We hire out tunnelling machines and build them in our own works. Contractors who secure rock with resin bolts now ask us for a single-boom rock bolting rig that drills the hole, places the resin and sets the bolt.

1. It sets 4 m bolts, 25 mm thick with M24 nuts (36 mm across flats) and 150 mm square plates, in 38 mm holes. Cartridges are 25 x 400 mm.
2. It bolts walls and roof in headings 7 to 10 m high. At the crown, two rows 2 m apart must be reached from one set-up.
3. It carries ten bolts, 155 kg.
4. One operator runs the cycle from a cab, and nobody handles anything at the head.
5. It drives in by itself at 12 km/h or more, its outer wheels turn inside an 8 m radius, and it clears the ground by 300 mm.
6. On the road it is at most 2.8 m wide, 3.5 m high and 30 t, ready to work.
7. At the face it runs on 400 V with 63 kW installed. Supply points may be 80 m away. Site water must be raised to 7 bar for flushing.
8. The cab protects against roll-over to ISO 3471.
9. It works in mud, dripping water and rock dust. The feed's sliding wear parts must be changeable underground with hand tools.
10. We build 40 a year. Works cost should stay under €650,000 each, with no tooling that 40 a year can't repay.
11. Our works cuts, bends, welds, machines, cuts gears and paints. Regular suppliers cast, forge, extrude, mould rubber and plastics, heat-treat and plate, and sell us hydraulics, running gear and electrics.

---

**What a 4 m bolt asks of the head**

A 4 m bolt with a drive behind it and a toe in front makes a head about 5.75 m long. It must stand upright in a 7 m heading and reach 10 m. I take the head as 2 t at the boom's tip. The rock adds the feed's push, and the whole head must be held in any attitude.

**Two rows from one set-up**

The boom's pivot is 1.95 m up and lifts 55°. With the feed upright and slid right out, its toe stands 4.67 m above the wrist. A fixed 4.1 m boom would stop at 9.98 m, and serve one row only. A fixed 6 m boom covers 1.5 m of crown, which is still short of 2 m. So the boom telescopes from 4.09 to 5.99 m. That covers about 2.6 m of crown at 10 m and 2.5 m at 7 m, and the toe can reach 11.5 m.

The tubes are stock square sections of 305 and 241 mm with 15.9 mm walls. Eight bronze pads of 200 x 190 mm run between them over shims, 616 mm apart at full reach.

Two 140 mm cylinders below the boom lift together and swing against each other, which saves a separate swing drive. At 180 bar they push 554 kN on a lever of about 0.6 m, so over 300 kN m. A 2 t head at 6 m and 2 t of boom at about 3 m ask some 180 kN m. At full lift the lever shrinks to 0.26 m, so 142 kN m stand against about 120 with the feed pointing out.

**Pointing the feed at roof and both walls**

Cylinders and levers at the wrist give little more than a quarter turn each. Two hydraulic rotary units at right angles give 360° of roll and ±135° of turn.

- Roll: 26,700 mm² at 210 bar pushes 561 kN. With 270 mm of stroke for one turn that is 24.1 kN m, or 18.8 after 22 % losses. I estimate the need at 16.5.
- Turn: 546 kN over 180 mm for 270° gives 20.9 kN m, or 15.9 after 24 % losses, against an estimated 15.

The turn margin of 6 % rests on estimates, so the loaded head and the unit's losses must be measured before release. Weight on the feed decides the next choices.

**Three tools, one hole**

Drill, resin nozzle and bolt driver must all meet the same hole. Twin feeds would double the beam and drive, which the turn unit can't carry. Instead, drill and driver sit in two cradles that shift 230 mm across one beam, and the nozzle comes in line at half that step. The stop for this middle place isn't in the model yet and must be added. Whichever cradle is in line is caught by one chain-driven carrier.

A cylinder with 4.6 m of stroke would be nearly 10 m long when open. A motor drives the chain instead: 1,000 Nm on a 57 mm sprocket radius gives 17.5 kN at peak, and I rate the feed at 13 kN. Its 4,645 mm of travel brings the bolt's plate 144 mm past the toe, to meet uneven rock.

The 32 mm rod, free over 4.77 m, buckles at about 4.7 kN (π²EI/L²). A swinging steady near mid-span raises that fourfold and makes way as the drill comes up.

The beam is an aluminium extrusion of 9,440 mm², 129 kg over 5.06 m. The same section in steel would weigh 375 kg. Steel strips clip over its rails and acetal liners run on them.

**Ten bolts beside the beam**

The bolts stand on a 270 mm circle, 83 mm apart. A flat rack at that pitch would be over 750 mm wide. Two arms lift a bolt from the carousel and swing it 69° onto the hole axis, which lies as far from their pivot as the pick-up place does.

**The carrier**

The frame is hinged in the middle and steers ±40°. Each axle is 2.1 m from the hinge, so the outer tyre runs at 2.1/tan 20° + 1.17 = 6.9 m. Two 90 mm cylinders give at least 68 kN m at full lock, against about 45 estimated.

Bought planetary axles are driven by a 120 kW diesel through a hydrostatic transmission. At 12 km/h a 6:1 drop box alone would spin its motor at 5,900 rpm, so the box also has a 3:1 ratio.

The rig bolts on four jacks. The front pair slides out until the feet are 2.6 m apart. With the boom swung right out, the head stands 2.7 m outside them. It tips with 53 kN m, the boom adds about 16, and a feed that points outwards about 20, or one that drills upwards at 17.5 kN 47. Some 23 t of carrier over the narrower rear feet (0.7 m) holds with 158.

**Forty a year: plate, tube and four castings**

The cost aim rules out press tools and large castings. Frames, lugs and hangers are plasma- or laser-cut S355, welded, and bored afterwards where pins must line up. Booms, holder and cab are sawn from stock tube, and hoods and tanks are bent S235 sheet.

Only the two kinds of boom link, the wrist's elbow and the holder's neck are sand cast. A welded elbow would put its seams in the path of the wrist's torque. Pins are hardened 42CrMo4, and the frame hinges and boom links turn on bronze bushes. Both rotary units share caps, seals and guide rings; we make their housings and buy the splined shafts and pistons.

**Power, water and hoses**

A 55 kW pump motor and an 8 kVA transformer make 63 kW. At 400 V they draw about 100 and 20 A, so up to 120 A in one phase. The reel holds 90 m of cable, which feeds a 160 A breaker. Percussion takes 64 l/min at 230 bar, or 24.5 kW. A booster supplies 7 bar water, which cools the oil on its way there.

Cartridges are blown from a launcher on the left front jack (seen from the front) through a hose to the nozzle. This hose and the oil bundles hang in loops at the boom's mouth, which pay out for the telescope.

**Building and looking after it**

Both frames are welded and bored, take their axles and drive, and are pinned together. Jacks, tanks, power pack, reel and cab follow. Boom and wrist are built aside and mounted next. The feed's beam then slides into its holder, and takes its drive, tools and carousel there. In the wrist, dowel holes between shaft and flange are reamed through the flange at assembly, and a shim under each cap sets the end play.

Eight hood doors open the rear body. A pump greases the frame hinges and boom links; four fittings on the feed take a gun.

**Check against the brief**

1. Bolt, plate and cartridge sizes: met in the geometry. Resin shooting is to be tested.
2. Roofs of 7 to 10 m: met, with 11.5 m of reach. Rows 2 m apart: met, 2.5 m at the crown. Walls: not shown; the contractors must first give the headings' width.
3. Ten bolts: met, with ten places in the carousel.
4. One operator, no hands at the head: missed. Each plate is put on its magnets by hand, with the head drawn back under bolted roof. A plate store would load the turn unit further. Cartridges, too, are loaded by hand, at the launcher outside the cab. A plate store on the feed, with a stronger turn unit to carry it, and a cartridge magazine worked from the cab must end both. The roll unit has an estimated 2.3 kN m to spare, and must be checked for the store's weight too.
5. Speed: not shown. 12 km/h takes 2,970 rpm at 3:1, which the bought motor and pump must allow. Turning: met, 6.9 m. Ground clearance: missed. The belly clears 375 mm, but the raised jack feet hang at about 280 mm in front and 230 behind. The rear jacks need 70 mm more stroke and the front ones 20, plus what the tyres, drawn unloaded, sink under the rig's weight. Their housings' lower ends must rise by as much and their tops by twice that, as each barrel grows with its stroke.
6. Width: met, 2.54 m over the right jack's hood, or about 2.64 with the washing hose left on that jack. Height: met, 3.10 m. Mass: an estimated 27 t, to be weighed.
7. 400 V, 63 kW and 80 m: met, with 90 m of cable. Whether it carries 120 A while wound on the reel, where it cools badly, must be worked out. Water: met at the booster; pressure at the bit is to be tested.
8. ISO 3471: to be tested. Six M24 bolts share the 198 kN side load for 27 t, 33 kN of shear each; the pull from overturning comes on top.
9. Feed wear parts: met for liners and strips. Liners slide out after one screw each, and strips unclip. Missed for the bronze guide bushes of the indexers and the nozzle, the bushes of the carousel and the gripper shaft, the drill guide and the bolt funnel, which are pressed in. These must become slip fits held by screws, with the added play checked against the tools' alignment. The boom's rear pads do need the inner tube drawn out. Mud, water and dust: open until seals and electric housings are tested in them.
10. Cost: not costed. Parts, hours, patterns and dies must be added up against €650,000 before release. Stock sections, bought axles, shared wrist parts and only four cast patterns serve it.

Two more weak spots stay open. If the feed stalls on the rock at full reach, I estimate that the boom's walls just come to yield in one spot, so the extension's pushing relief must stay at 70 bar. That leaves no reserve against a falling boom: its tubes need a stronger steel, worked out for this stall and still to be found in these stock sizes, as a thicker outer wall would leave the pads no room. And full swing can't be combined with full lift, because the cylinders run out of stroke. Which holes that costs must be worked out. If any are needed, the cylinders must be lengthened and set clear of the boom's forks, which their barrels would otherwise meet.

**Plates by hand, low feet and a boom at yield**

The model that follows has none of these changes yet. The boom's tubes and the plate store with its turn unit hold up release, as people could be hurt, and so do the turn unit's measurements and the costing; magazine, nozzle stop, jacks and bushes can follow on a trial rig, before any hire.

design.py (build123d, millimetres) builds the pieces and their assembly, and ends with product, the parts list, where each made piece names the folder of its shop programs. Part 1 of 8:

FILE: design.py
"""Single-boom rock bolting rig for 4 m resin bolts: articulated carrier, telescopic boom, two rotary units and a chain feed with drill, nozzle, rotator and carousel."""

import math
from collections import namedtuple
from functools import cache

from build123d import *


# ---------------------------------------------------------------- Stock
T3, T5, T6, T8, T10, T13, T16, T19, T25, T32, T38 = 3.04, 4.76, 6.35, 7.94, 9.53, 12.7, 15.88, 19.05, 25.4, 31.75, 38.1
PITCH = {3: 0.5, 4: 0.7, 5: 0.8, 6: 1, 8: 1.25, 10: 1.5, 12: 1.75, 16: 2, 20: 2.5, 24: 3, 30: 2}  # ISO metric coarse, and M30 x 2
CLEAR = {3: 3.4, 4: 4.5, 5: 5.5, 6: 6.6, 8: 9, 10: 11, 12: 13.5, 16: 17.5, 20: 22, 24: 25}
RUN, PRESS, END_PLAY = 0.08, 0.08, 0.2  # running clearance and interference on a diameter; play at each thrust face
DOWEL_D, DOWEL_FIT = 16, 0.02
DOWEL_SEATS = [DOWEL_D - DOWEL_FIT, DOWEL_D + DOWEL_FIT]  # tight, and a slip fit


def box_tube(w, h, wall):
    return {"type": "box", "w": w, "h": h, "wall": wall, "r": 1.5 * wall}


def round_tube(d, wall):
    return {"type": "tube", "d": d, "wall": wall}


def round_bar(d):
    return {"type": "round", "d": d}


def grid(xs, ys):
    return [(x, y) for x in xs for y in ys]


def corners(x, y):
    return grid((-x, x), (-y, y))


def shifted(places, x, y):
    return [(x + u, y + v) for u, v in places]


def polar(r, angle, centre=(0, 0)):
    return centre[0] + r * math.cos(math.radians(angle)), centre[1] + r * math.sin(math.radians(angle))


def ring(r, count, start=0):
    return [polar(r, start + 360 * k / count) for k in range(count)]


def mirrored(half):
    """A closed outline from its right half, which runs from the bottom to the top."""
    return [*half, *[(-x, *rest) for x, *rest in reversed(half) if x]]


SIDES = (-1, 1)
Pin = namedtuple("Pin", "d head_d head_t screw screws")  # flanged pivot pin and its keeper screws
Bush = namedtuple("Bush", "d outer flange_d flange_t")
Ram = namedtuple("Ram", "bore rod outer base piston gland pull push")  # hydraulic cylinder; pull and push are its travel from the pose as drawn
BIG_PIN, BIG_BUSH = Pin(80, 146, 16, 10, [(0, -58), (0, 58)]), Bush(80, 100, 140, 6)
MID_PIN, MID_BUSH = Pin(50, 100, 12, 10, [(0, -38), (0, 38)]), Bush(50, 62, 80, 5)
STEER_PIN = Pin(40, 88, 10, 10, [(-33, 0)])
IDLER_PIN, IDLER_BUSH, IDLER_BUSH_L = Pin(25, 50, 6, 6, [(19, 0)]), Bush(25, 32, 42, 2), 17  # the grease comes out between an idler's two bushes
GREASE_THREAD, GREASE_HOLE, GREASE_GROOVE = 12, 5.5, (5, 1.5)  # fitting, cross hole, and the width and depth of a bush's groove

# ---------------------------------------------------------------- Pose
SWING, LIFT, ROLL, TURN, DOOR_OPEN = 5, 3, 1.3, 8, 90
SWING_LIMIT, LIFT_UP, LIFT_DOWN, ROLL_LIMIT, TURN_LIMIT, STEER_LIMIT, AXLE_SWING = 40, 55, 40, 180, 135, 40, 7

# ---------------------------------------------------------------- Carrier
WHEEL_R, TYRE_W, RIM_R, TRACK, TREADS = 708, 380, 305, 980, 22  # 14.00 R24
WHEEL_BOLTS = ring(167.5, 10)  # ISO 4107, ten on 335
FRONT_AXLE, HINGE_Y, REAR_AXLE, TAIL_Y = 1150, 3250, 5350, 8250
FRAME_X, BELLY_Z, DECK_Z, WING_Z, WIDTH = 600, 400, 1240, 1594, 2500
FRAME_IN, DECK_TOP, WING_TOP, SKID_Z = FRAME_X - T38, DECK_Z + T25, WING_Z + T25, BELLY_Z - T25
HINGE_REACH, FORK_Z = 660, (BELLY_Z, 1090)
FORK_GAP = T38 + 2 * (BIG_BUSH.flange_t + END_PLAY)
FRONT_END, REAR_START, TAIL_START = HINGE_Y - HINGE_REACH - T38, HINGE_Y + HINGE_REACH + T38, 6080
TAIL_RISE, TAIL_Z = TAIL_START + 670, 830  # 16 degrees of rear clearance
TAIL_SLOPE = math.degrees(math.atan2(TAIL_Z - BELLY_Z, TAIL_Y - T38 - TAIL_RISE))
STEER_X, STEER_Y, STEER_Z, STEER_EYE = 330, 570, 900, 60
STEER_RAM = Ram(90, 50, 105, 100, 40, 50, 300, 162)
FRONT_SEAT_Z, REAR_SEAT_Z, PINION, TRUNNION_Y = 860, 1000, 400, 270
FRONT_AXLE_BOLTS = grid((-475, -385, 385, 475), (-160, 160))
HALF_SHAFT_D, AXLE_RATIO, CROSS_D, CROSS_HALF = 50, 22, 28, 64
TRUNNION_BOLTS, ENGINE_BOLTS = corners(170, TRUNNION_Y), corners(330, 300)
GEARBOX_Y, GEARBOX_HALF, GEARBOX_BOLTS, SHAFT_BOLTS = 4450, 250, corners(310, 150), ring(65, 8, 22.5)  # DIN 150 shaft flanges
JOINT_Y, SHAFT_WAY_D, SLIP, SLIP_D, SLIP_L = [HINGE_Y + s * 780 for s in SIDES], 280, 100, 64, 320  # the two cardan joints share the steering angle equally
GEAR_SLEEVE_D, GEAR_SLEEVE_L = 104, 95  # the rear shaft's sleeves
STAND_Y, STAND_DROP, STAND_HALF, STAND_BOLTS = JOINT_Y[0] - 170, 80, 105, grid((-82, 82), [0])
COOLER_BOLTS = grid((-480, 480), (1340, 1540))
FENDER_R, FENDER_W, FENDER_FROM, FENDER_TO, SPLASH_AT, BELLY_START = 790, 590, 95, 178, (-590, 700), 420
SPLASH_SCREWS = grid((-320, -190, -60), [480])
RECEIVER_Y, RECEIVER_BOLTS = 900, corners(400, 140)
HINGE_WAY_Z, HOSE_WAY_D, DECK_WAYS, NOSE_WAYS = 970, 170, [(-410, 630), (410, 450)], grid((-400, 0, 400), [930])
SERVICE_Y, SERVICE_X, VALVE_BOLTS, GREASE_BOLTS = 450, 410, corners(110, 150), [(0, -110), (0, 110)]
CONSOLE_Y, CONSOLE_LOW, CONSOLE_WAYS = 690, 640, ((260, grid((-400, 400), [1070])), (200, [(0, 1070)]))

# ---------------------------------------------------------------- Bumper and jacks
ARM_TUBE, ARM_SLOPE, ARM_Z, ARM_PLAY = box_tube(152.4, 228.6, T13), 12, 677, 1
ARM_START, ARM_BASE_PIN, ARM_ROD_PIN, BUMPER_X, SLEEVE_L = 420, 100, 1140, 800, 760
ARM_HALF_W, ARM_HALF_H = ARM_TUBE["w"] / 2 + ARM_PLAY, ARM_TUBE["h"] / 2 + ARM_PLAY
ARM_PINS = [polar(s * ARM_BASE_PIN, -s * ARM_SLOPE, (0, ARM_Z)) for s in SIDES]
ARM_RAM = Ram(50, 28, 62, 50, 30, 40, 250, 0)
NOSE_Y = ARM_HALF_W + T25
JACK_X, JACK_HALF, JACK_LOW, JACK_TOP, REAR_JACK_Y = 1310, 100, 300, 850, 6450
ARM_LENGTH = (JACK_X - JACK_HALF) / math.cos(math.radians(ARM_SLOPE)) - ARM_START
JACK_RAM, JACK_SCREWS, JACK_TOP_SCREWS = Ram(100, 80, 130, 45, 60, 80, 230, 150), corners(32, 32), corners(72, 72)
FOOT_D, FOOT_SEAT, JACK_WAY = 250, 45, (6250, 950)
HEADLAMP_X, HEADLAMP_Z, HEADLAMP_HOLE = 655, 745, 35
LAUNCHER_TILT, LAUNCHER_Z, LAUNCHER_L, LAUNCHER_HALF = 16, 1240, 520, 130
LAUNCHER_TUBE, LAUNCHER_SCREWS = round_tube(44.45, T8), corners(60, 100)  # takes cartridges of 25 x 400
LAUNCHER_BARREL_AT, LAUNCHER_VALVE_Y, LAUNCHER_HOOD_SCREWS = (105, 30), 300, [(y, T10 / 2) for y in (60, 460)]

# ---------------------------------------------------------------- Rear body
WING_IN, BAY_X = 520, (680, 1100)
BAY_Y = {"long": (4150, 5250), "short": (5480, 5900), "tank": (6230, 7070), "tail": (7590, 8210)}
BAY_HALF = {name: ((BAY_X[1] - BAY_X[0]) / 2, (b - a) / 2) for name, (a, b) in BAY_Y.items()}
OUTRIGGER_Y = (4350, 6250, 7900)
OIL_TANK_H, FUEL_TANK_H, TANK_HALF = 700, 520, 180  # the fuel tank holds 110 l
PORT_D, PORT_L, SUCTION_Z, TANK_PORTS = 38, 20, 80, ((-200, 45), (250, 480))  # the oil tank's ends: suction and return inboard, drain and level plugs outboard
SUCTION_X = (0, -90)  # across the oil tank's front, a port for each pump of the power pack
WING_UNIT, WING_UNIT_BOLTS, OIL_COOLER_H = (1010, 6010), grid((-85, 85), [0]), 640  # oil cooler on the right, brake valve on the left
REEL_Y, REEL_AXIS, REEL_D, REEL_HALF, MAINS_D = 7400, 82.6, 1300, 400, 46
REEL_DRUM, REEL_SHAFT, REEL_SEAT_D, REEL_SEAT_L, REEL_BEARING_X, REEL_UNIT_X = round_tube(508, T6), round_tube(76.2, T13), 76.15, 220, 570, 720
REEL_BOLTS, REEL_FOOT_T, REEL_SLOT, REEL_WASHER = ring(108.5, 2, 90), 32, (31, 25), (37, 21, 3)  # UCP215-48 with its slots for M20, and ISO 7089
HAND_HOLE_R, REEL_BOX_HALF, REEL_BOX_H, REEL_BOX_SCREWS, CORE_HOLE_X = 165, 62, 80, grid((-40, 40), (-74, 74)), 455
FAIRLEAD_Z, FAIRLEAD_D, FAIRLEAD_BOLTS = 1200, 300, corners(170, 170)
CABINET_Y, CABINET_W, CABINET_H = -210, 860, 850  # its door comes out between the first two hood posts
CABINET_GEAR, GEAR_SCREWS = [CABINET_Y + y for y in (-315, -105, 105, 315)], [(0, -150), (0, 150)]
CABINET_SCREWS = grid([CABINET_Y + s * (CABINET_W / 2 - 20) for s in SIDES], (40, CABINET_H - 27))
CABINET_HALF, GEAR_WALL, GEAR_Z, GLAND_Z, BREAKER_DEPTH = 170, 155, 560, 120, 170
HOOD_TUBE, HOOD_BAYS, HOOD_TOP, HOOD_EAVE, HOOD_SEAM, HOOD_SCREW = box_tube(50.8, 101.6, T6), 4, 2700, 2590, 2480, 26
HOOD_X, HOOD_FRONT = WIDTH / 2 - 20, HINGE_Y + HINGE_REACH
HOOD_PITCH = (TAIL_Y - HOOD_FRONT - HOOD_TUBE["h"]) / HOOD_BAYS
HOOD_POSTS = [HOOD_FRONT + HOOD_TUBE["h"] / 2 + k * HOOD_PITCH for k in range(HOOD_BAYS + 1)]
HOOD_HINGE, HOOD_HINGE_Z, HOOD_OPEN, HOOD_LATCH = (22, 12), (1780, 2330), 90, (HOOD_PITCH - 125, 1800)  # the hinges' axis, along the hood and out from the posts
ROOF_SCREWS = grid((HOOD_SCREW, HOOD_PITCH - HOOD_SCREW), (2525,))
ROOF_LINE = mirrored([(HOOD_X + T3 / 2, HOOD_SEAM + 3), (HOOD_X + T3 / 2, HOOD_EAVE), (HOOD_X - 110, HOOD_TOP - T3 / 2)])
ROOF_RIBS, ROOF_RIB_H, ROOF_RIB_LOW = (63, HOOD_PITCH / 2, HOOD_PITCH - 63), 80, 2500
WALL_SCREWS = grid([s * (HOOD_X - HOOD_TUBE["w"] / 2) for s in SIDES], (1780, 2340))
WALL_STOPS = grid((-1050, 1050), [1700])  # stop buttons, in reach from the floor

# ---------------------------------------------------------------- Cabin
POST = 76.2
POST_TUBE, HEADER_TUBE, DOOR_TUBE = box_tube(POST, POST, T8), box_tube(POST, 203.2, T8), box_tube(50.8, 38.1, 3.175)
CAB_X, CAB_FRONT, CAB_REAR, CAB_TOP = 700, 1100, 2750, 3098
FLOOR_Z, FLOOR_FRONT, CHIN_Z, SILL_Z = 1300, 1400, 1570, 2115
FLOOR_TOP, HEADER_Z, CAB_IN = FLOOR_Z + T25, CAB_TOP - T10 - HEADER_TUBE["h"], CAB_X - POST
QUARTER, POST_X, DOOR_BAR = 470, CAB_X - POST / 2, DOOR_TUBE["w"]
POST_Y = (CAB_FRONT, CAB_FRONT + QUARTER, CAB_REAR - POST - QUARTER, CAB_REAR - POST)  # front faces of the corner, latch, hinge and rear posts
GLASS_T, GLASS_LAP, SCREEN_T = 8, 20, 24
CAB_MOUNTS, CAB_ROOF_BOLTS = grid((-530, 530), (1480, 1965, 2450)), corners(POST_X, 525)  # six M24 for the 198 kN side load of ISO 3471
CAB_MID, HEADER_MID = (CAB_FRONT + CAB_REAR) / 2, HEADER_Z + HEADER_TUBE["h"] / 2
DOOR_AXIS, DOOR_EDGE, DOOR_W, DOOR_LOW, DOOR_HIGH, HINGE_Z = (-CAB_X - 50, 2215), 15, 570, 1330, 2880, (1600, 2600)
DOOR_FACE = -CAB_X - DOOR_AXIS[0] - DOOR_TUBE["h"]
GUARD_X, GUARD_OUT, GUARD_Z, GUARD_BAR = 520, 65, (2142, 2940), round_bar(12.7)
GUARD_BARS, GUARD_SCREWS = [2240 + 88 * k for k in range(8)], (-400, 400)
LAMP_X, LAMP_Y, LAMP_Z, ROOF_LAMP_X, ROOF_LAMP_Z = 790, 1140, (2725, 2965), 595, 3010
SPOT_X, SPOT_Z, HORN_Z = 850, 2535, 1950
WIPER_SCREWS, LAMP_WAY, GROMMET_D = [(-525, 1910), (-525, 2060)], (-585, 1990), 16
PANEL_VENTS, PANEL_VENT = grid([-335], (1615, 1637, 1659)), (140, 12)
SEAT_Y, SEAT_BOLTS, DESK_Y, DESK_Z, STICK_X, STOP_X = 2250, corners(170, 170), 1520, 2000, 260, 390
STICK_Y, SCREEN_Y, SCREEN_SCREWS = 30, -80, [(-70, 0), (70, 0)]
DESK_SCREWS = [*grid((-STICK_X, STICK_X, STOP_X), [STICK_Y]), *shifted(SCREEN_SCREWS, 0, SCREEN_Y)]
PEDALS, PEDAL_BOLTS = grid((-150, 150), [1680]), grid((-55, 55), [0])  # brake and travel
STEP_Y, STEP_W, STEP_DEPTH, STEP_LOW, STEP_RISE, STEP_OUT, STEP_RUN = 1900, 380, 150, 450, 280, 410, 95
GRAB_RAIL, GRAB_ROD, GRAB_AT = [(0, 0, 0), (-70, 0, 0), (-70, 0, 550), (0, 0, 550)], (22.225, 45), (-CAB_X - T3, 1585, 1500)

# ---------------------------------------------------------------- Boom
SWING_Y, PIVOT_Z, LINK_L, LINK_D, LINK_HALF = -240, 1950, 280, 180, 150
PLATE_Y, PLATE_LOW, PLATE_TOP, GUSSET_X = NOSE_Y - T38, 1020, 2250, 190
PLATE_BOLTS = [(s * x, z) for s in SIDES for x, z in ((90, 1130), (90, 1440), (245, 1640), (160, 1860), (160, 2040), (160, 2205))]
SWING_GAP = LINK_HALF + BIG_BUSH.flange_t + END_PLAY
RAM_X, RAM_Y, RAM_Z, RAM_LINK_L, RAM_LINK_D, RAM_LINK_HALF, CLEVIS_HALF = 270, -200, 1280, 150, 110, 75, 45
RAM_GAP, CLEVIS_GAP = (h + MID_BUSH.flange_t + END_PLAY for h in (RAM_LINK_HALF, CLEVIS_HALF))
WEB_GAP, RIB_H, SWING_RIB_X, RAM_RIB_X = 7, 105, 101, 45  # from the pin to the middle of each rib
OUTER_TUBE, INNER_TUBE = box_tube(304.8, 304.8, T16), box_tube(241.3, 241.3, T16)
OUTER_HALF, INNER_HALF = OUTER_TUBE["w"] / 2, INNER_TUBE["w"] / 2
EAR_X, EAR_Y, EAR_Z, BALL_D = 1750, (OUTER_HALF + T38 / 2) / 2, -290, 90
BOOM_RAM = Ram(140, 80, 168, 115, 70, 110, 545, 410)  # the pistons meet their glands before the barrels meet the boom's forks
BOOM_L, OUTER_START, MOUTH, INNER_START, BOOM_NECK_L = 4470, 200, 2930, 588, 105
PAD_L, PAD_W, PAD_T, SHIM_T, PAD_SINK, PAD_SCREWS = 200, 190, T13, 2.66, 3, [(-50, 0), (50, 0)]  # as wide as the inner tube's flats, so that they bear near the tubes' corners
PAD_INSET = PAD_L / 2 + 2  # the pads lie at the very ends of the tubes, the front ones under the collar
FRONT_PAD_X, REAR_PAD_X, PAD_BOLTS, WASHER_T = MOUTH - PAD_INSET, INNER_START + PAD_INSET, corners(50, 40), 1.6
SCRAPER_SCREWS = [(-172, 90), (-90, 172), (90, 172), (172, 90)]
TELESCOPE_RAM, TELESCOPE_SCREWS = Ram(90, 63, 110, 50, 70, 90, 378, 1522), corners(24, 24)
HOSE_HOOKS, HOOK_OUT, HOOK_Z, TRAY_START, TRAY_L = (2120, 2390, 2660), 92, -60, 900, 1700
LOOP_TUCK, LOOP_FLOOR = 75, 280  # how far a hose loop's legs lean back past plumb, and the straight between them
LEVER_PEGS, LEVER_PEG_D, LEVER_PEG_L = (160, 175), 9, 200
WIRE_SENSOR_X, WIRE_SENSOR_SCREWS = 650, [(-65, 0), (65, 0)]
WIRE_Z, WIRE_TAB_W, WIRE_STUD = OUTER_HALF + 60, 30, 6  # the wire runs level over the collar, and its M6 end is screwed into a tab of the end plate

# ---------------------------------------------------------------- Wrist; heights in a rotary unit count from its output face
NECK_TUBE, NECK_FLANGE_T, OUTPUT_D, OUTPUT_T, SPIGOT_D = round_tube(241.3, T13), 23, 300, 25, 200
FLANGE_SCREWS, COLLAR_PLACES = ring(138, 24, 7.5), ring(145, 24)
COLLAR_DOWELS = COLLAR_PLACES[3::6]  # each takes 11 kN m, and the twenty screws between them 20 kN m by friction
COLLAR_SEAT_D, COLLAR_POSITION = DOWEL_D + 0.03, 0.035  # the dowels' slip fit in a collar; the zone that each hole lies in, in the roll unit's collar and its seat
HOUSING_SCREWS = [at for at in COLLAR_PLACES if at not in COLLAR_DOWELS]
THRUST_BORE, THRUST_RIM, THRUST_T = 220.5, 232, 3
HOUSING_D, BAND_D, COLLAR_D, HOUSING_LOW, SEAM_Z, BAND_LOW, COLLAR_LOW, COLLAR_TOP, HOUSING_TOP = 250, 268, 325, OUTPUT_T + THRUST_T, 60, 134, 155, 177, 376
# Flange and cap seal on the piston's own diameter and the ring gear's splines are straight, so the oil's thrust stays in the shaft and off the washers
BORE_D, TURN_BORE, JOURNAL_D, JOURNAL_L, BORE_LEAD_IN = 220, 218, 219.6, 46, (1.5, 5.5)
SEAL_GROOVE, GUIDE_GROOVE = (204.5, 7, 6.3), (217, 17, 25)  # root diameter, distance from the housing's end and width; the guide ring runs in the oil
CHAMBER_LOW, CHAMBER_TOP, CAP_LOW = HOUSING_LOW + JOURNAL_L, HOUSING_TOP - JOURNAL_L, HOUSING_TOP + THRUST_T + END_PLAY
SHAFT_D, SHAFT_FILLET, SHAFT_FOOT_D, SHAFT_FOOT_L, SHAFT_LOW = 120, 8, 152, 32, 40  # 157 MPa under the 26.6 kN m of the run-out feed
SHAFT_SCREWS, SHAFT_DOWELS, SHAFT_SCREW_SEAT, DOWEL_L = ring(33, 6, 30) + ring(62, 6), ring(62, 6, 30), 9, 40
CAP_SCREWS, CAP_SEAT, CAP_SCREW_SEAT, CAP_TOP, MAGNET_Z = ring(44, 10), CHAMBER_TOP + 20, 372, 389, 395
CAP_SHIM_T, CAP_SHIM_D = 1.52, SHAFT_D - 2  # between the shaft's end and the cap
SOCKET_LEAD_IN = (1.5, 4)  # for the shaft's O-rings
SHAFT_SEALS, STATIC_CORD = ((SHAFT_FOOT_D - 6, SHAFT_LOW + 12), (SHAFT_D - 6, CAP_SEAT - 8)), 4  # root diameter and height of each groove
PISTON_L, PISTON_LAND, SLEEVE_D, SPLINE_D, SPLINE_W, SPLINES, SPLINE_PLAY = 34, (8, 22), 154, 164, 12, 20, 0.2
# The turn unit's ring gear is part of its housing, and its piston's sleeve runs on into a cup that hangs in the holder's neck
TURN_GEAR, TURN_STROKE, CUP_DROP, CUP_BORE = (76, 110), 180, 186, SPLINE_D + 4
TURN_PORT_Z = (TURN_GEAR[1] + 7.5, CHAMBER_TOP - 6.5)
TURN_RAMP = [(BORE_D / 2, TURN_PORT_Z[1] - 6.5), (TURN_BORE / 2, TURN_PORT_Z[1] - 9.5)]
# The roll unit is longer, and its ring gear lies between two flanges
ROLL_EXTRA, ROLL_STROKE, ROLL_FLANGE_T, ROLL_GEAR_T, ROLL_SPIGOT_L, ROLL_GEAR_Z = 372, 270, 18, 12, 16, 373
ROLL_GEAR = [ROLL_GEAR_Z + s * (ROLL_GEAR_T / 2 + ROLL_SPIGOT_L) for s in SIDES]
ROLL_PORTS, ROLL_SEAL_Z = (300, TURN_PORT_Z[1] + ROLL_EXTRA), [ROLL_GEAR_Z + s * (ROLL_GEAR_T + ROLL_SPIGOT_L) / 2 for s in SIDES]
PISTON_HOME = (ROLL_GEAR[1] + 1.5, TURN_GEAR[1] + 4)
PORT_THREAD, PORT_PITCH, PORT_SPOT_D, PORT_SPOT, PORT_VALVE_H = 12, 1.5, 18, 0.6, 32  # ISO 9974, M12 x 1.5
SPACER_L, BRIDGE_SCREWS, ENCODER_SCREWS, COVER_SCREWS, SEAL_SQUEEZE = 25, ring(120.5, 2), ring(20, 2), ring(55, 2), 0.6
BRIDGE_Z = HOUSING_TOP + SPACER_L
ROLL_FACE, TURN_FACE, HOLDER_DROP, BARREL_D, ARM_D, CORE_D = 400, 250, 500, 290, 296, 260
ARM_END, ARM_WINDOW, ARM_PORT_D = (166, 184), (205, 325, -95, -20, 35), 60  # the wall that closes the elbow's arm, the scoop in each of its sides, and the hole in its keel
ELBOW_BOSS, ELBOW_BOSS_D, ELBOW_BOSS_L = (160, -45), (28, 34), 34  # on the arm's side, with a screw that takes a hose clip
TURN_SEAT_D, LEAD_WAY_D, LEAD_WAY_Y = COLLAR_D + 4, 13, 155  # the elbow's spot face for the turn unit, and its hole for the roll encoder's lead
COVER_T, COVER_TOP = 1.52, BRIDGE_Z + T5 + SPACER_L
COVER_LINE = [(0, COVER_TOP), (72, COVER_TOP), (HOUSING_D / 2 + 1, 416), (HOUSING_D / 2 + 1, 300)]
INNER_END = BOOM_L - ROLL_FACE - COLLAR_TOP - ROLL_EXTRA - NECK_FLANGE_T - BOOM_NECK_L - T25
WRIST_VALVE_X, WRIST_SHELF_Z, WRIST_VALVE_SCREWS = 260, -25, [(0, -70), (0, 70)]
HOSE_LOOP, HOSE_LOOP_ROD, HOSE_LOOP_AT, HOSE_LOOP_HOLE = [(-100, 0, 0), (-100, 0, 128), (100, 0, 128), (100, 0, 0)], (15.875, 60), (320, 90), 16

# ---------------------------------------------------------------- Feed; x runs along the beam from the turn axis, y toward the tools
HOLDER_TUBE, HOLDER_REAR, HOLDER_FRONT, HOLDER_MITRE = box_tube(152.4, 101.6, T8), -390, 860, 20
HOLDER_Y, HOLDER_Z = HOLDER_TUBE["w"] / 2, HOLDER_TUBE["h"] / 2
SHOE_X, SHOE_L, SHOE_HALF, SHOE_BACK = (-430, 400), 300, 107, 22.92
SHOE_SCREWS = grid((40, SHOE_L - 40), (-94, 94))
BEAM_Y, BEAM_DEPTH, BEAM_HALF, CHANNEL_HALF, BEAM_REAR, BEAM_FRONT = 122, 140, 56, 22, -960, 4100
RAIL_T, RAIL_TIP, STRIP_T, STRIP_L, STRIP_LEG, STRIP_PINCH, LINER_T = 20, 74, 0.76, 1215, 60, 0.4, 6
LEAD_IN, LEAD_IN_ANGLE = 3, 30  # at both ends of a cradle's liners, which cross the gap between index rails and track
BEAM_BACK = BEAM_Y + BEAM_DEPTH
EXTENSION_RAM, EXTENSION_BASE, EXTENSION_EYE = Ram(70, 56, 82, 60, 60, 260, 1400, 400), -320, 3450
ANCHOR_SCREWS, ANCHOR_GAP, STRIP_START = corners(75, 36), 29 + END_PLAY, -900
HOSE_DUCT, HOSE_POST_BAR, HOSE_POST_L, HOSE_RING_R, HOSE_RING_SWEEP = box_tube(152.4, 114.3, T6), round_bar(19.05), 310, 55, 350
HOSE_DUCT_AT = (690, 0, -HOLDER_Z - HOSE_DUCT["h"] / 2)
TRACK_Y, TRACK_START, TRACK_SCREW_Z = 302, -770, 39
TRACK_SCREWS = [TRACK_START + 195 + 640 * k for k in range(8)]
TRACK_HOLE, TRACK_POSITION = 12, 0.8  # ISO 273 coarse in the rail, and the zone that each hole lies in, there and in the beam
CRADLE_BACK = TRACK_Y + RAIL_T + 1 + LINER_T + SHOE_BACK
FOOT_Y, FOOT_SCREWS = 218, corners(35, 28)
HEEL_X, TOE_X, TOE_TOP, CHEEK_X, BACK_PLATE_Y, STUB_Y = -1310, 4250, 325, (-905, 3650), 137, 205
HEEL_RIM_W, STUB_TUBE, STUB_L, TOOL_GUARD_AT = 38, round_tube(95.25, T5), 105, (240, -290)
HEEL_RIM_Y, RIM_BOLTS = 113, grid((70, -150), [HEEL_RIM_W / 2])
SHELF_TOP, CHEEK_TOP = CHANNEL_HALF + T16, BEAM_HALF + T13
CHAIN_Y, CHAIN_HALF, CHAIN_W, IDLER_R, SPROCKET_TEETH = 206, 10.5, 34, 41, 14
CHAIN_PITCH, CHAIN_GAP, ROLLER_SEAT, CHAIN_PIN_D, CHAIN_PIN_L = 25.4, 17, 16.2, 8.28, 38  # ISO 606 roller chain 16B, 429 pitches between the dog's pins
SPROCKET_R = round(CHAIN_PITCH / 2 / math.sin(math.pi / SPROCKET_TEETH))
TAKE_UP, TENSION_X, TENSION_Y, TENSION_Z = 28, BEAM_REAR - 30, 250, 44  # the heel slides back by more than a pitch, and then a pair of links comes out
CHEEK_FRONT, HEEL_DOWELS = -695, grid((-935, -800), [212])  # the heel slides on these dowels, which keep the index rails in line
SPROCKET = (-1140, 30)
IDLERS = [(SPROCKET[0] - SPROCKET_R + IDLER_R, CHAIN_Y), (SPROCKET[0] + SPROCKET_R + IDLER_R, CHAIN_Y - 2 * IDLER_R), (4040, CHAIN_Y)]
IDLER_HALF = CHANNEL_HALF - END_PLAY - IDLER_BUSH.flange_t
DRIVE_SCREWS, SENSOR_SCREWS = ring(94, 6, 0), ring(78, 2, 90)
FEED_TRAVEL, CARRIER_X, CARRIER_L, CARRIER_RELIEF, CARRIER_SCREWS = 4645, -745, 140, 2, (14, 35, 105, 126)  # the bolt's plate is pushed up to 144 past the toe
DOG_PINS, DOG_PIN_SEAT, TENON_L, TENON_H, TENON_WINDOW = grid((26, 114), [CHAIN_Y + IDLER_R + SHOE_BACK - CRADLE_BACK]), 8.25, 40, 19, (40.2, 30, 6.5)
INDEX_STEP, INDEX_LOW, INDEX_HIGH, INDEX_REAR, INDEX_FRONT = 230, -340, 110, -1270, -780
INDEX_Y, INDEX_RAIL_SCREWS, LEVELS, CATCH_PLAY = BEAM_BACK + 2, (110, 245, 380), (0, -INDEX_STEP), 0.5
INDEX_SCREWS = [(INDEX_REAR + u, level + s * TRACK_SCREW_Z) for level in LEVELS for u in INDEX_RAIL_SCREWS for s in SIDES]
GUIDE_BAR, GUIDE_BUSH, INDEX_STOP_D, ROD_WASHER = round_bar(34.925), Bush(35, 43, 52, 4), 48, (50, 17, 3)
REAR_GUIDES, REAR_RAM_AT = [(-1265, CHAIN_Y), (-990, CHAIN_Y)], (-1060, CHAIN_Y)  # the ram stands between the rods, close to the table's weight
INDEX_LUG_X, INDEX_LUG_Y = (REAR_GUIDES[0][0] - 30, REAR_GUIDES[1][0] + 30), (CHAIN_Y - 28, INDEX_Y + T13)
FRONT_GUIDES, FRONT_RAM_AT, GUIDE_PLATE_X = [(4183, 130), (4183, 225)], (4183, 35), 4135
INDEX_RAM, INDEX_RAM_SCREWS = Ram(40, 25, 52, 20, 25, 45, 2.5, INDEX_STEP + 2.5), corners(28, 28)  # the table meets its stops before the piston ends its stroke
INDEX_ROD_OUT = CHEEK_TOP - INDEX_LOW - INDEX_STEP
CRADLE_X, CRADLE_L, TOOL_SCREWS = -1200, 400, (90, 155, 220)
CARRIER_END, REST_X = CARRIER_X + CARRIER_L + FEED_TRAVEL, CRADLE_X - 8
GATE_IN, GATE_OUT, GATE_TOP = SHOE_HALF + 5, 175, CRADLE_BACK - 2
END_STOP_X, STOP_TONGUE_T, END_STOP_SCREWS, STOP_SCREW_SEAT = CARRIER_END + 38, 13, grid([0], (-TRACK_SCREW_Z, TRACK_SCREW_Z)), 11
STOP_STEP = CARRIER_END + CATCH_PLAY + T19 - END_STOP_X
NOZZLE_Z, NOZZLE_TUBE = -INDEX_STEP / 2, round_tube(GUIDE_BAR["d"], 3.175)  # passes cartridges of 25
NOZZLE_RAM, NOZZLE_RAM_Y, NOZZLE_TIP, NOZZLE_LUG_X, NOZZLE_SPIGOT = Ram(25, 16, 36, 28, 15, 25, 120, 0), 508, TOE_X - 15, 3805, 45
FUNNEL_D, FUNNEL_L, FUNNEL_BORE, FUNNEL_SEAT, PETAL_D, PETAL_T = 130, 45, 60, 75, 90, 6
BOLT_PLATE, BOLT_PLATE_T, MAGNETS, MAGNET_D, MAGNET_T, MAGNET_STUD = 150, 8, corners(52, 52), 32, 7, 16
BOLT_PLATE_X = GUIDE_PLATE_X + T25 + PETAL_T + MAGNET_T
TOOL_HALF, TOOL_X, BACK_HEAD_L, CYLINDER_L, GEAR_CASE_L = 76.2, -1230, 50, 240, 106
HOLE_Y = CRADLE_BACK + T10 + TOOL_HALF
MODULE, CHUCK_TEETH, PINION_TEETH, GEAR_W, CHUCK_D, PINION_SHAFT_D, PISTON_D, BLOW = 2, 38, 18, 54, 44, 30, 45, 28  # case-hardened; 1,080 MPa on the flanks at 330 Nm
CHUCK_BUSH, CHUCK_BUSH_L, PINION_BUSH, PINION_BUSH_L = Bush(CHUCK_D, 50, 70, 3), 25, Bush(PINION_SHAFT_D, 36, 40, 3), 18
GEAR_CASE_X, DRILL_DOWELS, PINION_HEX = 101.6, [(-61, 29), (29, -61)], 19
TAIL_D, NOSE_D, PISTON_GUIDE_D, PISTON_GUIDE_L, PISTON_LAND_Z = 38, 42, 55, 60, 148  # at 230 bar: 160 J, 80 blows a second, 64 l/min
TAIL_ROOM = (TAIL_D + 2, 18)  # in the back head
PISTON_ROOM = PISTON_LAND_Z - BACK_HEAD_L - PISTON_GUIDE_L  # the rear land shuts its port 3 beyond the blow's stroke, and the oil behind it cushions the last 7
DRILL_PORTS, DRILL_VALVE_H, DRILL_VALVE_SCREWS = ((14, 124), (9, 176), (6.6, 203), (11, 219)), 45, grid((-30, 30), (112, 233))  # rear chamber, drain, signal, front chamber
GEAR_CENTRES, GEAR_FRONT = MODULE * (CHUCK_TEETH + PINION_TEETH) / 2, BACK_HEAD_L + CYLINDER_L + GEAR_CASE_L
TOOL_BAR, BACKLASH, GEAR_ROOM_D = {"type": "rect", "w": 2 * TOOL_HALF, "h": 2 * TOOL_HALF, "r": 10}, 0.15, MODULE * (CHUCK_TEETH + 4)
GEAR_BACK, PINION_ROOM_D = GEAR_FRONT - GEAR_W - 2 * CHUCK_BUSH.flange_t, MODULE * (PINION_TEETH + 4)
GEAR_FACES = (GEAR_BACK + CHUCK_BUSH.flange_t + END_PLAY, GEAR_FRONT - CHUCK_BUSH.flange_t - END_PLAY)
SIDE_BOLTS, HEAD_SCREWS, SHANK_HEX, SHANK_END, FLUSH_D, FLUSH_AT = corners(56, 56), ring(48, 4, 45), 32, 600, 9, 61
HEAD_R, HEAD_FLANGE_T, SHANK_COLLAR_D, STOP_RING_D, STOP_RING_BORE, STOP_RING_Z, FLUSH_SEAL_Z = 38, 21, 56, 62, 39, (18, 30), (36, 101)
ACCUMULATOR_Z, SPINDLE_END, COLLAR_AT, COLLAR_L = 172, 330, BACK_HEAD_L + 26, 27.6
MOTOR_SCREWS, MOTOR_PILOT, MOTOR_PILOT_L, MOTOR_HEX, MOTOR_SHAFT_L = ring(53.2, 2), 82.55, 10, 22, 40  # SAE A two-bolt flange
SOCKET_L, SOCKET_GAP, HEX_PLAY, SPINNER_D, GUIDE_SEAT, VANE_D = 32, 10, 0.1, 53.975, 56, 14
SPINNER_THREAD, SPINNER_STUB, VANE_HEX, VANE_SOCKET = 30, 44, 17, 26
BOLT_D, BOLT_L, BOLT_REAR, BOLT_R, PLACES, PICK = 25, 4000, -226, 135, 10, 60
NUT_FLATS, NUT_L, NUT_PLAY, NUT_SOCKET_L, ROD_D = 36, 24, 0.5, 22, 32  # the bolt's M24 nut, and the drill rod
SPINNER_MOUTH, TAIL_BORE = [(NUT_FLATS / 2 + 4, 0), (NUT_FLATS / 2, -4)], (25, 120)  # the lead-in of its socket, and the bore that takes the bolt's tail
CAROUSEL, CAROUSEL_SHAFT, CAROUSEL_REAR, CAROUSEL_TIP = (360, -400), round_bar(44.45), -330, 3950
DRIVE_HANGER_X, END_DISC_X, DISC_X, HANGER_X, DISC_R = -410, -345, (-200, 2190), (-137, 2253), 166
HOOP_R, HOOP_D, HOOP_WALL, HOOP_FROM, HOOP_SWEEP, SLEEVE_TUBE = 180, 22.225, 3, 95, 280, round_tube(139.7, T5)
CAROUSEL_BUSH, GRIPPER_BUSH = Bush(44.55, 54, 66, 4), Bush(25.5, 32, 42, 4)
CLIP_T, CLIP_SEAT, CLIP_THROAT, CLIP_BORE, CLIP_SCREWS = 10, BOLT_D - 0.5, 19, 100, ring(100, PLACES // 2, 180 / PLACES)
COUPLING_D, THRUST_D, THRUST_X = 60, 110, DRIVE_HANGER_X + T32 + T3 + END_PLAY
HUB_L = HANGER_X[0] - CAROUSEL_BUSH.flange_t - END_PLAY - DISC_X[0] - T10
GRIPPER_SHAFT, GRIPPER_X, GRIPPER_Y, FINGER_AT, FINGER_OPEN = round_bar(25.4), (470, 2500), 225, (198, 30), 105
PICK_AT = polar(BOLT_R, PICK, CAROUSEL)
GRIPPER = (GRIPPER_Y, ((PICK_AT[0] - GRIPPER_Y) ** 2 + PICK_AT[1] ** 2 - (HOLE_Y - GRIPPER_Y) ** 2) / (2 * PICK_AT[1]))  # as far from the hole as from the bolt
GRIPPER_R = math.dist(GRIPPER, PICK_AT)
GRIPPER_DOWN = math.degrees(math.atan2(PICK_AT[1] - GRIPPER[1], PICK_AT[0] - GRIPPER[0]))
GRIPPER_SWING = math.degrees(math.atan2(-GRIPPER[1], HOLE_Y - GRIPPER[0])) - GRIPPER_DOWN
ACTUATOR_SCREWS, FINGER_SCREWS, ACTUATOR_L, ACTUATOR_SHAFT = ring(33, 2, 90), ring(18, 2), 110, 20
STEADY_X, STEADY, STEADY_OPEN, STEADY_PLAY, STEADY_GAPE = 1900, (GRIPPER[0], -GRIPPER[1]), 100, 2, 5
FINGER_RANGES = (FINGER_OPEN, FINGER_OPEN, FINGER_OPEN - STEADY_GAPE)
MOTOR_GUARD_X, POST_FOOT_X, CLAMP_FOOT_X, FEED_VALVE_X, FEED_BOX_X, FRONT_VANE_X = -712, 2780, -480, 1150, 1650, GRIPPER_X[1] - T13 - 0.5
UNDER_FEET = (DRIVE_HANGER_X + T32 / 2, *[x + T13 / 2 for x in (*HANGER_X, FRONT_VANE_X)])
OVER_FEET = (CLAMP_FOOT_X, POST_FOOT_X, STEADY_X + T13 / 2)
FEED_VALVE_SCREWS, BOX_SCREWS, BOARD_SCREWS, LID_SCREWS = corners(150, 28), corners(95, 28), corners(58, 32), corners(73, 43)
BOARD_L, BOARD_W, BOARD_T, BOARD_Z, BOX_H, BOX_HALF, BOX_WAY_Z, BOX_SOCKET = 126, 74, 1.6, 14, 50, 80, 32, 94
TRUNK_PLUG, SENSOR_PLUG, VALVE_PLUGS = (-57, 25), (-56, -20), [(x, y) for y in (30.5, -30.5) for x in (-10, 23.6)]  # pin 1 of each
MOTOR_GUARD, MOTOR_GUARD_ROD = [(0, 0, 0), (0, 0, -297), (-215, 0, -332)], (22.225, 50)  # corners; diameter and bend radius
TOOL_GUARD, TOOL_GUARD_ROD = [(0, 0, 0), (-140, 0, 0), (-140, 290, -80), (680, 290, -80)], (19.05, 50)


# ================================================================ Features
CUT = Mode.SUBTRACT


def outline(points, plane=Plane.XY):
    """A sketch through corners (x, y) or (x, y, radius)."""
    with BuildSketch(plane) as sketch:
        Polygon(*[p[:2] for p in points], align=None)
        for x, y, radius in (p for p in points if len(p) == 3):
            fillet(sketch.vertices().sort_by_distance((x, y, 0))[0], radius)
    return sketch.sketch


def rect(x0, x1, y0, y1, r=0):
    return [(x, y, r) if r else (x, y) for x, y in ((x0, y0), (x1, y0), (x1, y1), (x0, y1))]


def hexagon(flats):
    return ring(flats / math.sqrt(3), 6)


def slab(points, t, plane=Plane.XY, mode=Mode.ADD):
    extrude(outline(points, plane), t, dir=plane.z_dir, mode=mode)


def block(x, y, z, r=0, mode=Mode.ADD):
    slab(rect(*x, *y, r), z[1] - z[0], Plane.XY.offset(z[0]), mode)


def discs(d, points, z0, z1, plane=Plane.XY, mode=Mode.ADD):
    with BuildSketch(plane.offset(z0)) as sketch:
        with Locations(*points):
            Circle(d / 2)
    extrude(sketch.sketch, z1 - z0, dir=plane.z_dir, mode=mode)


def disc(d, z0, z1, centre=(0, 0), plane=Plane.XY, mode=Mode.ADD):
    discs(d, [centre], z0, z1, plane, mode)


def holes(d, points=((0, 0),), z0=-1000, z1=1000, plane=Plane.XY):
    discs(d, points, z0, z1, plane, CUT)


def lathe(points, plane=Plane.XY, mode=Mode.ADD):
    """Revolves corners (r, z) about the plane's normal."""
    revolve(outline(points, Plane(plane.origin, plane.x_dir, -plane.y_dir)), Axis(plane.origin, plane.z_dir), mode=mode)


def sunk(profile, points, plane, z, way):
    """Cuts the revolved profile (r, depth) at each point, from height z up (way 1) or down (-1)."""
    with BuildPart(mode=Mode.PRIVATE) as tool:
        lathe([(r, way * depth) for r, depth in profile])
    with Locations(*[plane.location * Pos(x, y, z) for x, y in points]):
        add(tool.part, mode=CUT)


def tapped(d, points, z, depth, way=-1, plane=Plane.XY):
    """Blind threads, drilled three pitches deeper."""
    core, deep = round(d - PITCH[d] - 0.001, 1) / 2, depth + 3 * PITCH[d]
    sunk([(0, 0), (d / 2, 0), (d / 2, depth), (core, depth), (core, deep), (0, deep + 0.6 * core)], points, plane, z, way)


def countersunk(d, points, z, depth, way=-1, plane=Plane.XY, sink=0, bore=0):
    """Through holes for ISO 10642 heads, which lie sink below the face."""
    head, hole = 1.12 * d + sink, (bore or CLEAR[d]) / 2
    sunk([(0, 0), (head, 0), (hole, head - hole), (hole, depth), (0, depth)], points, plane, z, way)


def lug(radius, reach, half, t):
    """An eye round the origin, on a base that lies reach behind it."""
    tip = polar(radius, math.degrees(math.atan2(half, -reach) - math.acos(radius / math.hypot(reach, half))))
    with BuildSketch() as sketch:
        with BuildLine():
            Polyline(tip, (-reach, half), (-reach, -half), (tip[0], -tip[1]))
            ThreePointArc((tip[0], -tip[1]), (radius, 0), tip)
        make_face()
    extrude(sketch.sketch, t, dir=(0, 0, 1))


def folded(line, t, r):
    """The section of a bent sheet from its middle line and inside radius."""
    points = [Vector(p) for p in line]
    ways = [(b - a).normalized() for a, b in zip(points, points[1:])]
    left, right = [], []
    for p, a, b in zip(points, ways[:1] + ways, ways + ways[-1:]):
        out, bend = Vector(-a.Y - b.Y, a.X + b.X) * (t / 2 / (1 + a.dot(b))), a.cross(b).Z
        radii = [()] * 2 if abs(bend) < 1e-9 else [(r,), (r + t,)][:: 1 if bend > 0 else -1]
        left.append(((p + out).X, (p + out).Y, *radii[0]))
        right.append(((p - out).X, (p - out).Y, *radii[1]))
    return left + right[::-1]

def stock(section, length):
    """A length of bar, tube or extrusion along z."""
    with BuildSketch() as sketch:
        if section["type"] == "box":
            w, h, wall, r = (section[k] for k in ("w", "h", "wall", "r"))
            RectangleRounded(w, h, r)
            RectangleRounded(w - 2 * wall, h - 2 * wall, r - wall, mode=CUT)
        elif section["type"] == "polygon":
            add(outline(section["outline"]))
            for void in section.get("holes", []):
                add(outline(void), mode=CUT)
        else:
            Circle(section["d"] / 2)
            if "wall" in section:
                Circle(section["d"] / 2 - section["wall"], mode=CUT)
    extrude(sketch.sketch, length, dir=(0, 0, 1))


def swept(path, d, wall=0):
    with BuildSketch(Plane(path @ 0, z_dir=path % 0)) as sketch:
        Circle(d / 2)
        if wall:
            Circle(d / 2 - wall, mode=CUT)
    sweep(sketch.sketch, path)


def bent(points, d, radius, wall=0):
    with BuildLine() as path:
        FilletPolyline(*points, radius=radius)
    swept(Wire(path.edges()), d, wall)


def hoop(radius, angle, d, wall=0):
    swept(Edge.make_circle(radius, start_angle=0, end_angle=angle), d, wall)


def teeth(count, z0, z1):
    """Involute spur teeth of 20 degrees, one of them on +x."""
    pitch = MODULE * count / 2
    base, root, tip = pitch * math.cos(math.radians(20)), pitch - 1.25 * MODULE, pitch + MODULE
    involute = lambda r: math.tan(a := math.acos(min(base / r, 1))) - a
    half = lambda r: math.degrees((math.pi * MODULE / 2 - BACKLASH) / (2 * pitch) + involute(pitch) - involute(r))
    radii = [max(base, root) + (tip - max(base, root)) * k / 4 for k in range(5)]
    with BuildSketch(Plane.XY.offset(z0)) as sketch:
        with BuildLine():
            for k in range(count):
                mid, step = 360 * k / count, 360 / count
                for s in SIDES:
                    Spline(*[polar(r, mid + s * half(r)) for r in radii])
                    if base > root:
                        Line(polar(root, mid + s * half(base)), polar(base, mid + s * half(base)))
                ThreePointArc(polar(tip, mid - half(tip)), polar(tip, mid), polar(tip, mid + half(tip)))
                ThreePointArc(polar(root, mid + half(radii[0])), polar(root, mid + step / 2), polar(root, mid + step - half(radii[0])))
        make_face()
    extrude(sketch.sketch, z1 - z0, dir=(0, 0, 1))


# ================================================================ Families of pieces
def plate(points, t, *patterns):
    """A flat piece with patterns of holes (diameter, places)."""
    with BuildPart() as piece:
        slab(points, t)
        for d, places in patterns:
            holes(d, places)
    return piece.part


def cut_length(section, length):
    with BuildPart() as piece:
        stock(section, length)
    return piece.part


def pin_lug(pin, radius, reach, half, t):
    with BuildPart() as piece:
        lug(radius, reach, half, t)
        holes(pin.d)
        holes(pin.screw, pin.screws)
    return piece.part


def pivot_pin(pin, length, sensor=False, greased=False):
    """Its head stands on z = 0 and the shank points down, with a lead-in. Grease goes in at the tip and comes out half way."""
    r, head, core = (pin.d - RUN) / 2, pin.head_d / 2, 5.1
    with BuildPart() as piece:
        lathe([(0, -length), (r - 1, -length), (r, 2 - length), (r, 0), (head - 0.5, 0), (head, 0.5), (head, pin.head_t - 1), (head - 1, pin.head_t), (0, pin.head_t)])
        holes(CLEAR[pin.screw], pin.screws, 0, pin.head_t)
        if sensor:
            tapped(10, [(0, 0)], pin.head_t, 20)
        if greased:
            deep = round(length / 2) + 5
            sunk([(0, 0), (GREASE_THREAD / 2, 0), (GREASE_THREAD / 2, 14), (core, 14), (core, deep), (0, deep + 0.6 * core)], [(0, 0)], Plane.XY, -length, 1)
            holes(GREASE_HOLE, [(0, -length / 2)], 0, r, Plane.XZ)
    return piece.part


def flanged_bush(bush, length, grooved=False):
    """Its flange stands on z = 0; the sleeve is pressed in below it, strained by up to 0.14 %, and is bored wider by what that closes it."""
    press = min(0.1, round(0.0014 * bush.outer, 2))
    r, outer, flange, t = (bush.d + press) / 2, (bush.outer + press) / 2, bush.flange_d / 2, bush.flange_t
    with BuildPart() as piece:
        lathe([(r, -length), (outer - 0.5, -length), (outer, 1 - length), (outer, 0), (flange, 0), (flange, t), (r + 1, t), (r, t - 1)])
        if grooved:  # for the grease, on the unloaded side
            block((0, bush.d / 2 + GREASE_GROOVE[1]), (-GREASE_GROOVE[0] / 2, GREASE_GROOVE[0] / 2), (-length, t), mode=CUT)
    return piece.part


def spacer(d, bore, length):
    with BuildPart() as piece:
        lathe([(bore / 2, 0), (d / 2, 0), (d / 2, length), (bore / 2, length)])
    return piece.part


def barrel_length(ram):
    return ram.base + ram.piston + ram.pull + ram.push + ram.gland


def barrel(ram, start=0):
    """A cylinder's barrel along z from its base, with the room for the piston."""
    end, r = barrel_length(ram), ram.outer / 2
    lathe([(0, start), (r - 3, start), (r, start + 3), (r, end - 3), (r - 3, end), (ram.rod / 2 + 0.04, end), (ram.rod / 2 + 0.04, end - ram.gland),
           (ram.bore / 2, end - ram.gland), (ram.bore / 2, ram.base), (0, ram.base)])


def piston_rod(ram, span, short=0):
    """A cylinder's rod, down from its tip at the origin; span is the distance from base to tip as drawn."""
    low, r = ram.base + ram.pull - span, ram.bore / 2 - 0.04
    lathe([(0, low), (r, low), (r, low + ram.piston), (ram.rod / 2, low + ram.piston), (ram.rod / 2, -short), (0, -short)])


def eye(pin, d, width, neck=0):
    """A cylinder's eye across x, with a neck along z."""
    disc(d, -width / 2, width / 2, plane=Plane.YZ)
    if neck:
        block((-min(width, d) * 0.4, min(width, d) * 0.4), (-d * 0.35, d * 0.35), (0, neck))
    holes(pin, plane=Plane.YZ)


def skid(bay):
    """The base frame of a unit that stands in a bay of the rear deck."""
    x, y = BAY_HALF[bay]
    block((-x - 35, x + 35), (-y - 35, y + 35), (0, T13), 20)
    holes(CLEAR[16], corners(x, y))


# ================================================================ Standard parts
@cache
def make_bolt(d, length):
    flats, high = {6: (10, 4), 8: (13, 5.3), 10: (16, 6.4), 12: (18, 7.5), 16: (24, 10), 20: (30, 12.5), 24: (36, 15)}[d]  # ISO 4017
    with BuildPart() as piece:
        slab(hexagon(flats), high)
        disc(d, -length, 0)
    return piece.part


@cache
def make_cap_screw(d, length):
    head, key = {3: (5.5, 2.5), 4: (7, 3), 5: (8.5, 4), 6: (10, 5), 8: (13, 6), 10: (16, 8), 12: (18, 10), 16: (24, 14), 20: (30, 17)}[d]  # ISO 4762
    with BuildPart() as piece:
        disc(head, 0, d)
        disc(d, -length, 0)
        slab(hexagon(key), d, Plane.XY.offset(0.45 * d), CUT)
    return piece.part


@cache
def make_flat_screw(d, length):
    with BuildPart() as piece:  # ISO 10642
        lathe([(0, -length), (d / 2, -length), (d / 2, -0.62 * d), (1.12 * d, 0), (0, 0)])
        slab(hexagon(0.6 * d), d, Plane.XY.offset(-0.4 * d), CUT)
    return piece.part


@cache
def make_set_screw(d, length):
    with BuildPart() as piece:  # ISO 4026
        disc(d, -length, 0)
        slab(hexagon(d / 2), d, Plane.XY.offset(-0.4 * d), CUT)
    return piece.part


@cache
def make_nut(d):
    flats, high, collar = {16: (24, 14.8, 0), 24: (36, 21.5, 28.7)}[d]  # ISO 4032, and ISO 7040 with its nylon ring
    with BuildPart() as piece:
        slab(hexagon(flats), high)
        if collar:
            disc(flats - 2.2, high, collar)
        holes(d)
    return piece.part


@cache
def make_side_bolt():
    with BuildPart() as piece:  # threaded rod
        disc(16, -430, 0)
    return piece.part


@cache
def make_dowel():
    return cut_length(round_bar(DOWEL_D), DOWEL_L)  # ISO 8734


@cache
def make_grease_fitting():
    with BuildPart() as piece:
        lathe([(0, -10), (GREASE_THREAD / 2, -10), (GREASE_THREAD / 2, 0), (3.5, 0), (3.5, 10), (2.5, 11), (3.25, 13), (2, 16), (0, 16)])
        slab(hexagon(14), 6)
    return piece.part


# ================================================================ Front frame
@cache
def make_front_side_plate():
    front, rear = NOSE_Y + T38 - FRONT_AXLE, FRONT_END - FRONT_AXLE
    return plate([(front, BELLY_Z), (-BELLY_START, BELLY_Z), (-270, FRONT_SEAT_Z, 60), (270, FRONT_SEAT_Z, 60), (BELLY_START, BELLY_Z), (rear, BELLY_Z), (rear, DECK_Z), (front, DECK_Z)], T38)


def make_front_axle_seat():
    with BuildPart() as piece:
        slab(rect(-FRAME_IN, FRAME_IN, -280, 280), T38)
        slab(rect(-200, 200, -190, 190, 80), T38, mode=CUT)
        holes(24, FRONT_AXLE_BOLTS)
    return piece.part


def make_front_deck():
    return plate(rect(-FRAME_X, FRAME_X, NOSE_Y + T38, FRONT_END), T25,
                 (24, CAB_MOUNTS), (16, [*shifted(RECEIVER_BOLTS, 0, RECEIVER_Y), *shifted(VALVE_BOLTS, SERVICE_X, SERVICE_Y), *shifted(GREASE_BOLTS, 0, SERVICE_Y)]),
                 (10, shifted(BOX_SCREWS, -SERVICE_X, SERVICE_Y)), (100, [DECK_WAYS[0], (0, DESK_Y)]), (240, DECK_WAYS[1:]))


def make_front_belly():
    return plate(rect(-FRAME_X, FRAME_X, 0, FRONT_END - FRONT_AXLE - BELLY_START), T25, (160, [(0, 500)]))  # drain


def make_front_bulkhead():
    return plate(rect(-FRAME_X, FRAME_X, SKID_Z, DECK_TOP), T38, (SHAFT_WAY_D, [(0, WHEEL_R)]), (HOSE_WAY_D, [(0, HINGE_WAY_Z)]))  # for the propeller shaft and the hoses


def make_nose_plate():
    return plate(mirrored([(FRAME_X, SKID_Z), (FRAME_X, DECK_TOP), (440, DECK_TOP, 30), (440, 1450), (240, PLATE_TOP, 40)]), T38,
                 (24, [*PLATE_BOLTS, *ARM_PINS]), (HOSE_WAY_D, NOSE_WAYS))


@cache
def make_console_gusset():
    return plate([(0, 0), (570, 0), (570, 70), (80, 960), (0, 960)], T38)


def make_console_bulkhead():
    """Under the gussets' heels: it takes the boom's moment from the deck into the side plates."""
    return plate(rect(-FRAME_IN, FRAME_IN, CONSOLE_LOW, DECK_Z), T38, *CONSOLE_WAYS)


@cache
def make_hinge_lug():
    return pin_lug(BIG_PIN, 150, HINGE_REACH, 280, T38)


@cache
def make_hinge_tongue():
    with BuildPart() as piece:
        lug(140, HINGE_REACH, 280, T38)
        holes(BIG_BUSH.outer)
        holes(9, [(-250, -90), (-250, 90)])  # for clamping while it is bored
    return piece.part


@cache
def make_hinge_bush():
    return flanged_bush(BIG_BUSH, 18.5, grooved=True)


@cache
def make_hinge_pin():
    return pivot_pin(BIG_PIN, 2 * T38 + FORK_GAP, greased=True)


@cache
def make_steering_lug():
    return pin_lug(STEER_PIN, 55, HINGE_REACH - STEER_Y, 85, T25)


@cache
def make_steering_pin():
    return pivot_pin(STEER_PIN, 2 * (T25 + END_PLAY) + STEER_EYE)


@cache
def make_steering_barrel():
    with BuildPart() as piece:
        barrel(STEER_RAM, 80)
        eye(STEER_PIN.d, 90, STEER_EYE, 85)
    return piece.part


@cache
def make_steering_rod():
    with BuildPart() as piece:
        piston_rod(STEER_RAM, 2 * STEER_Y, 30)
        eye(STEER_PIN.d, 90, STEER_EYE)
    return piece.part
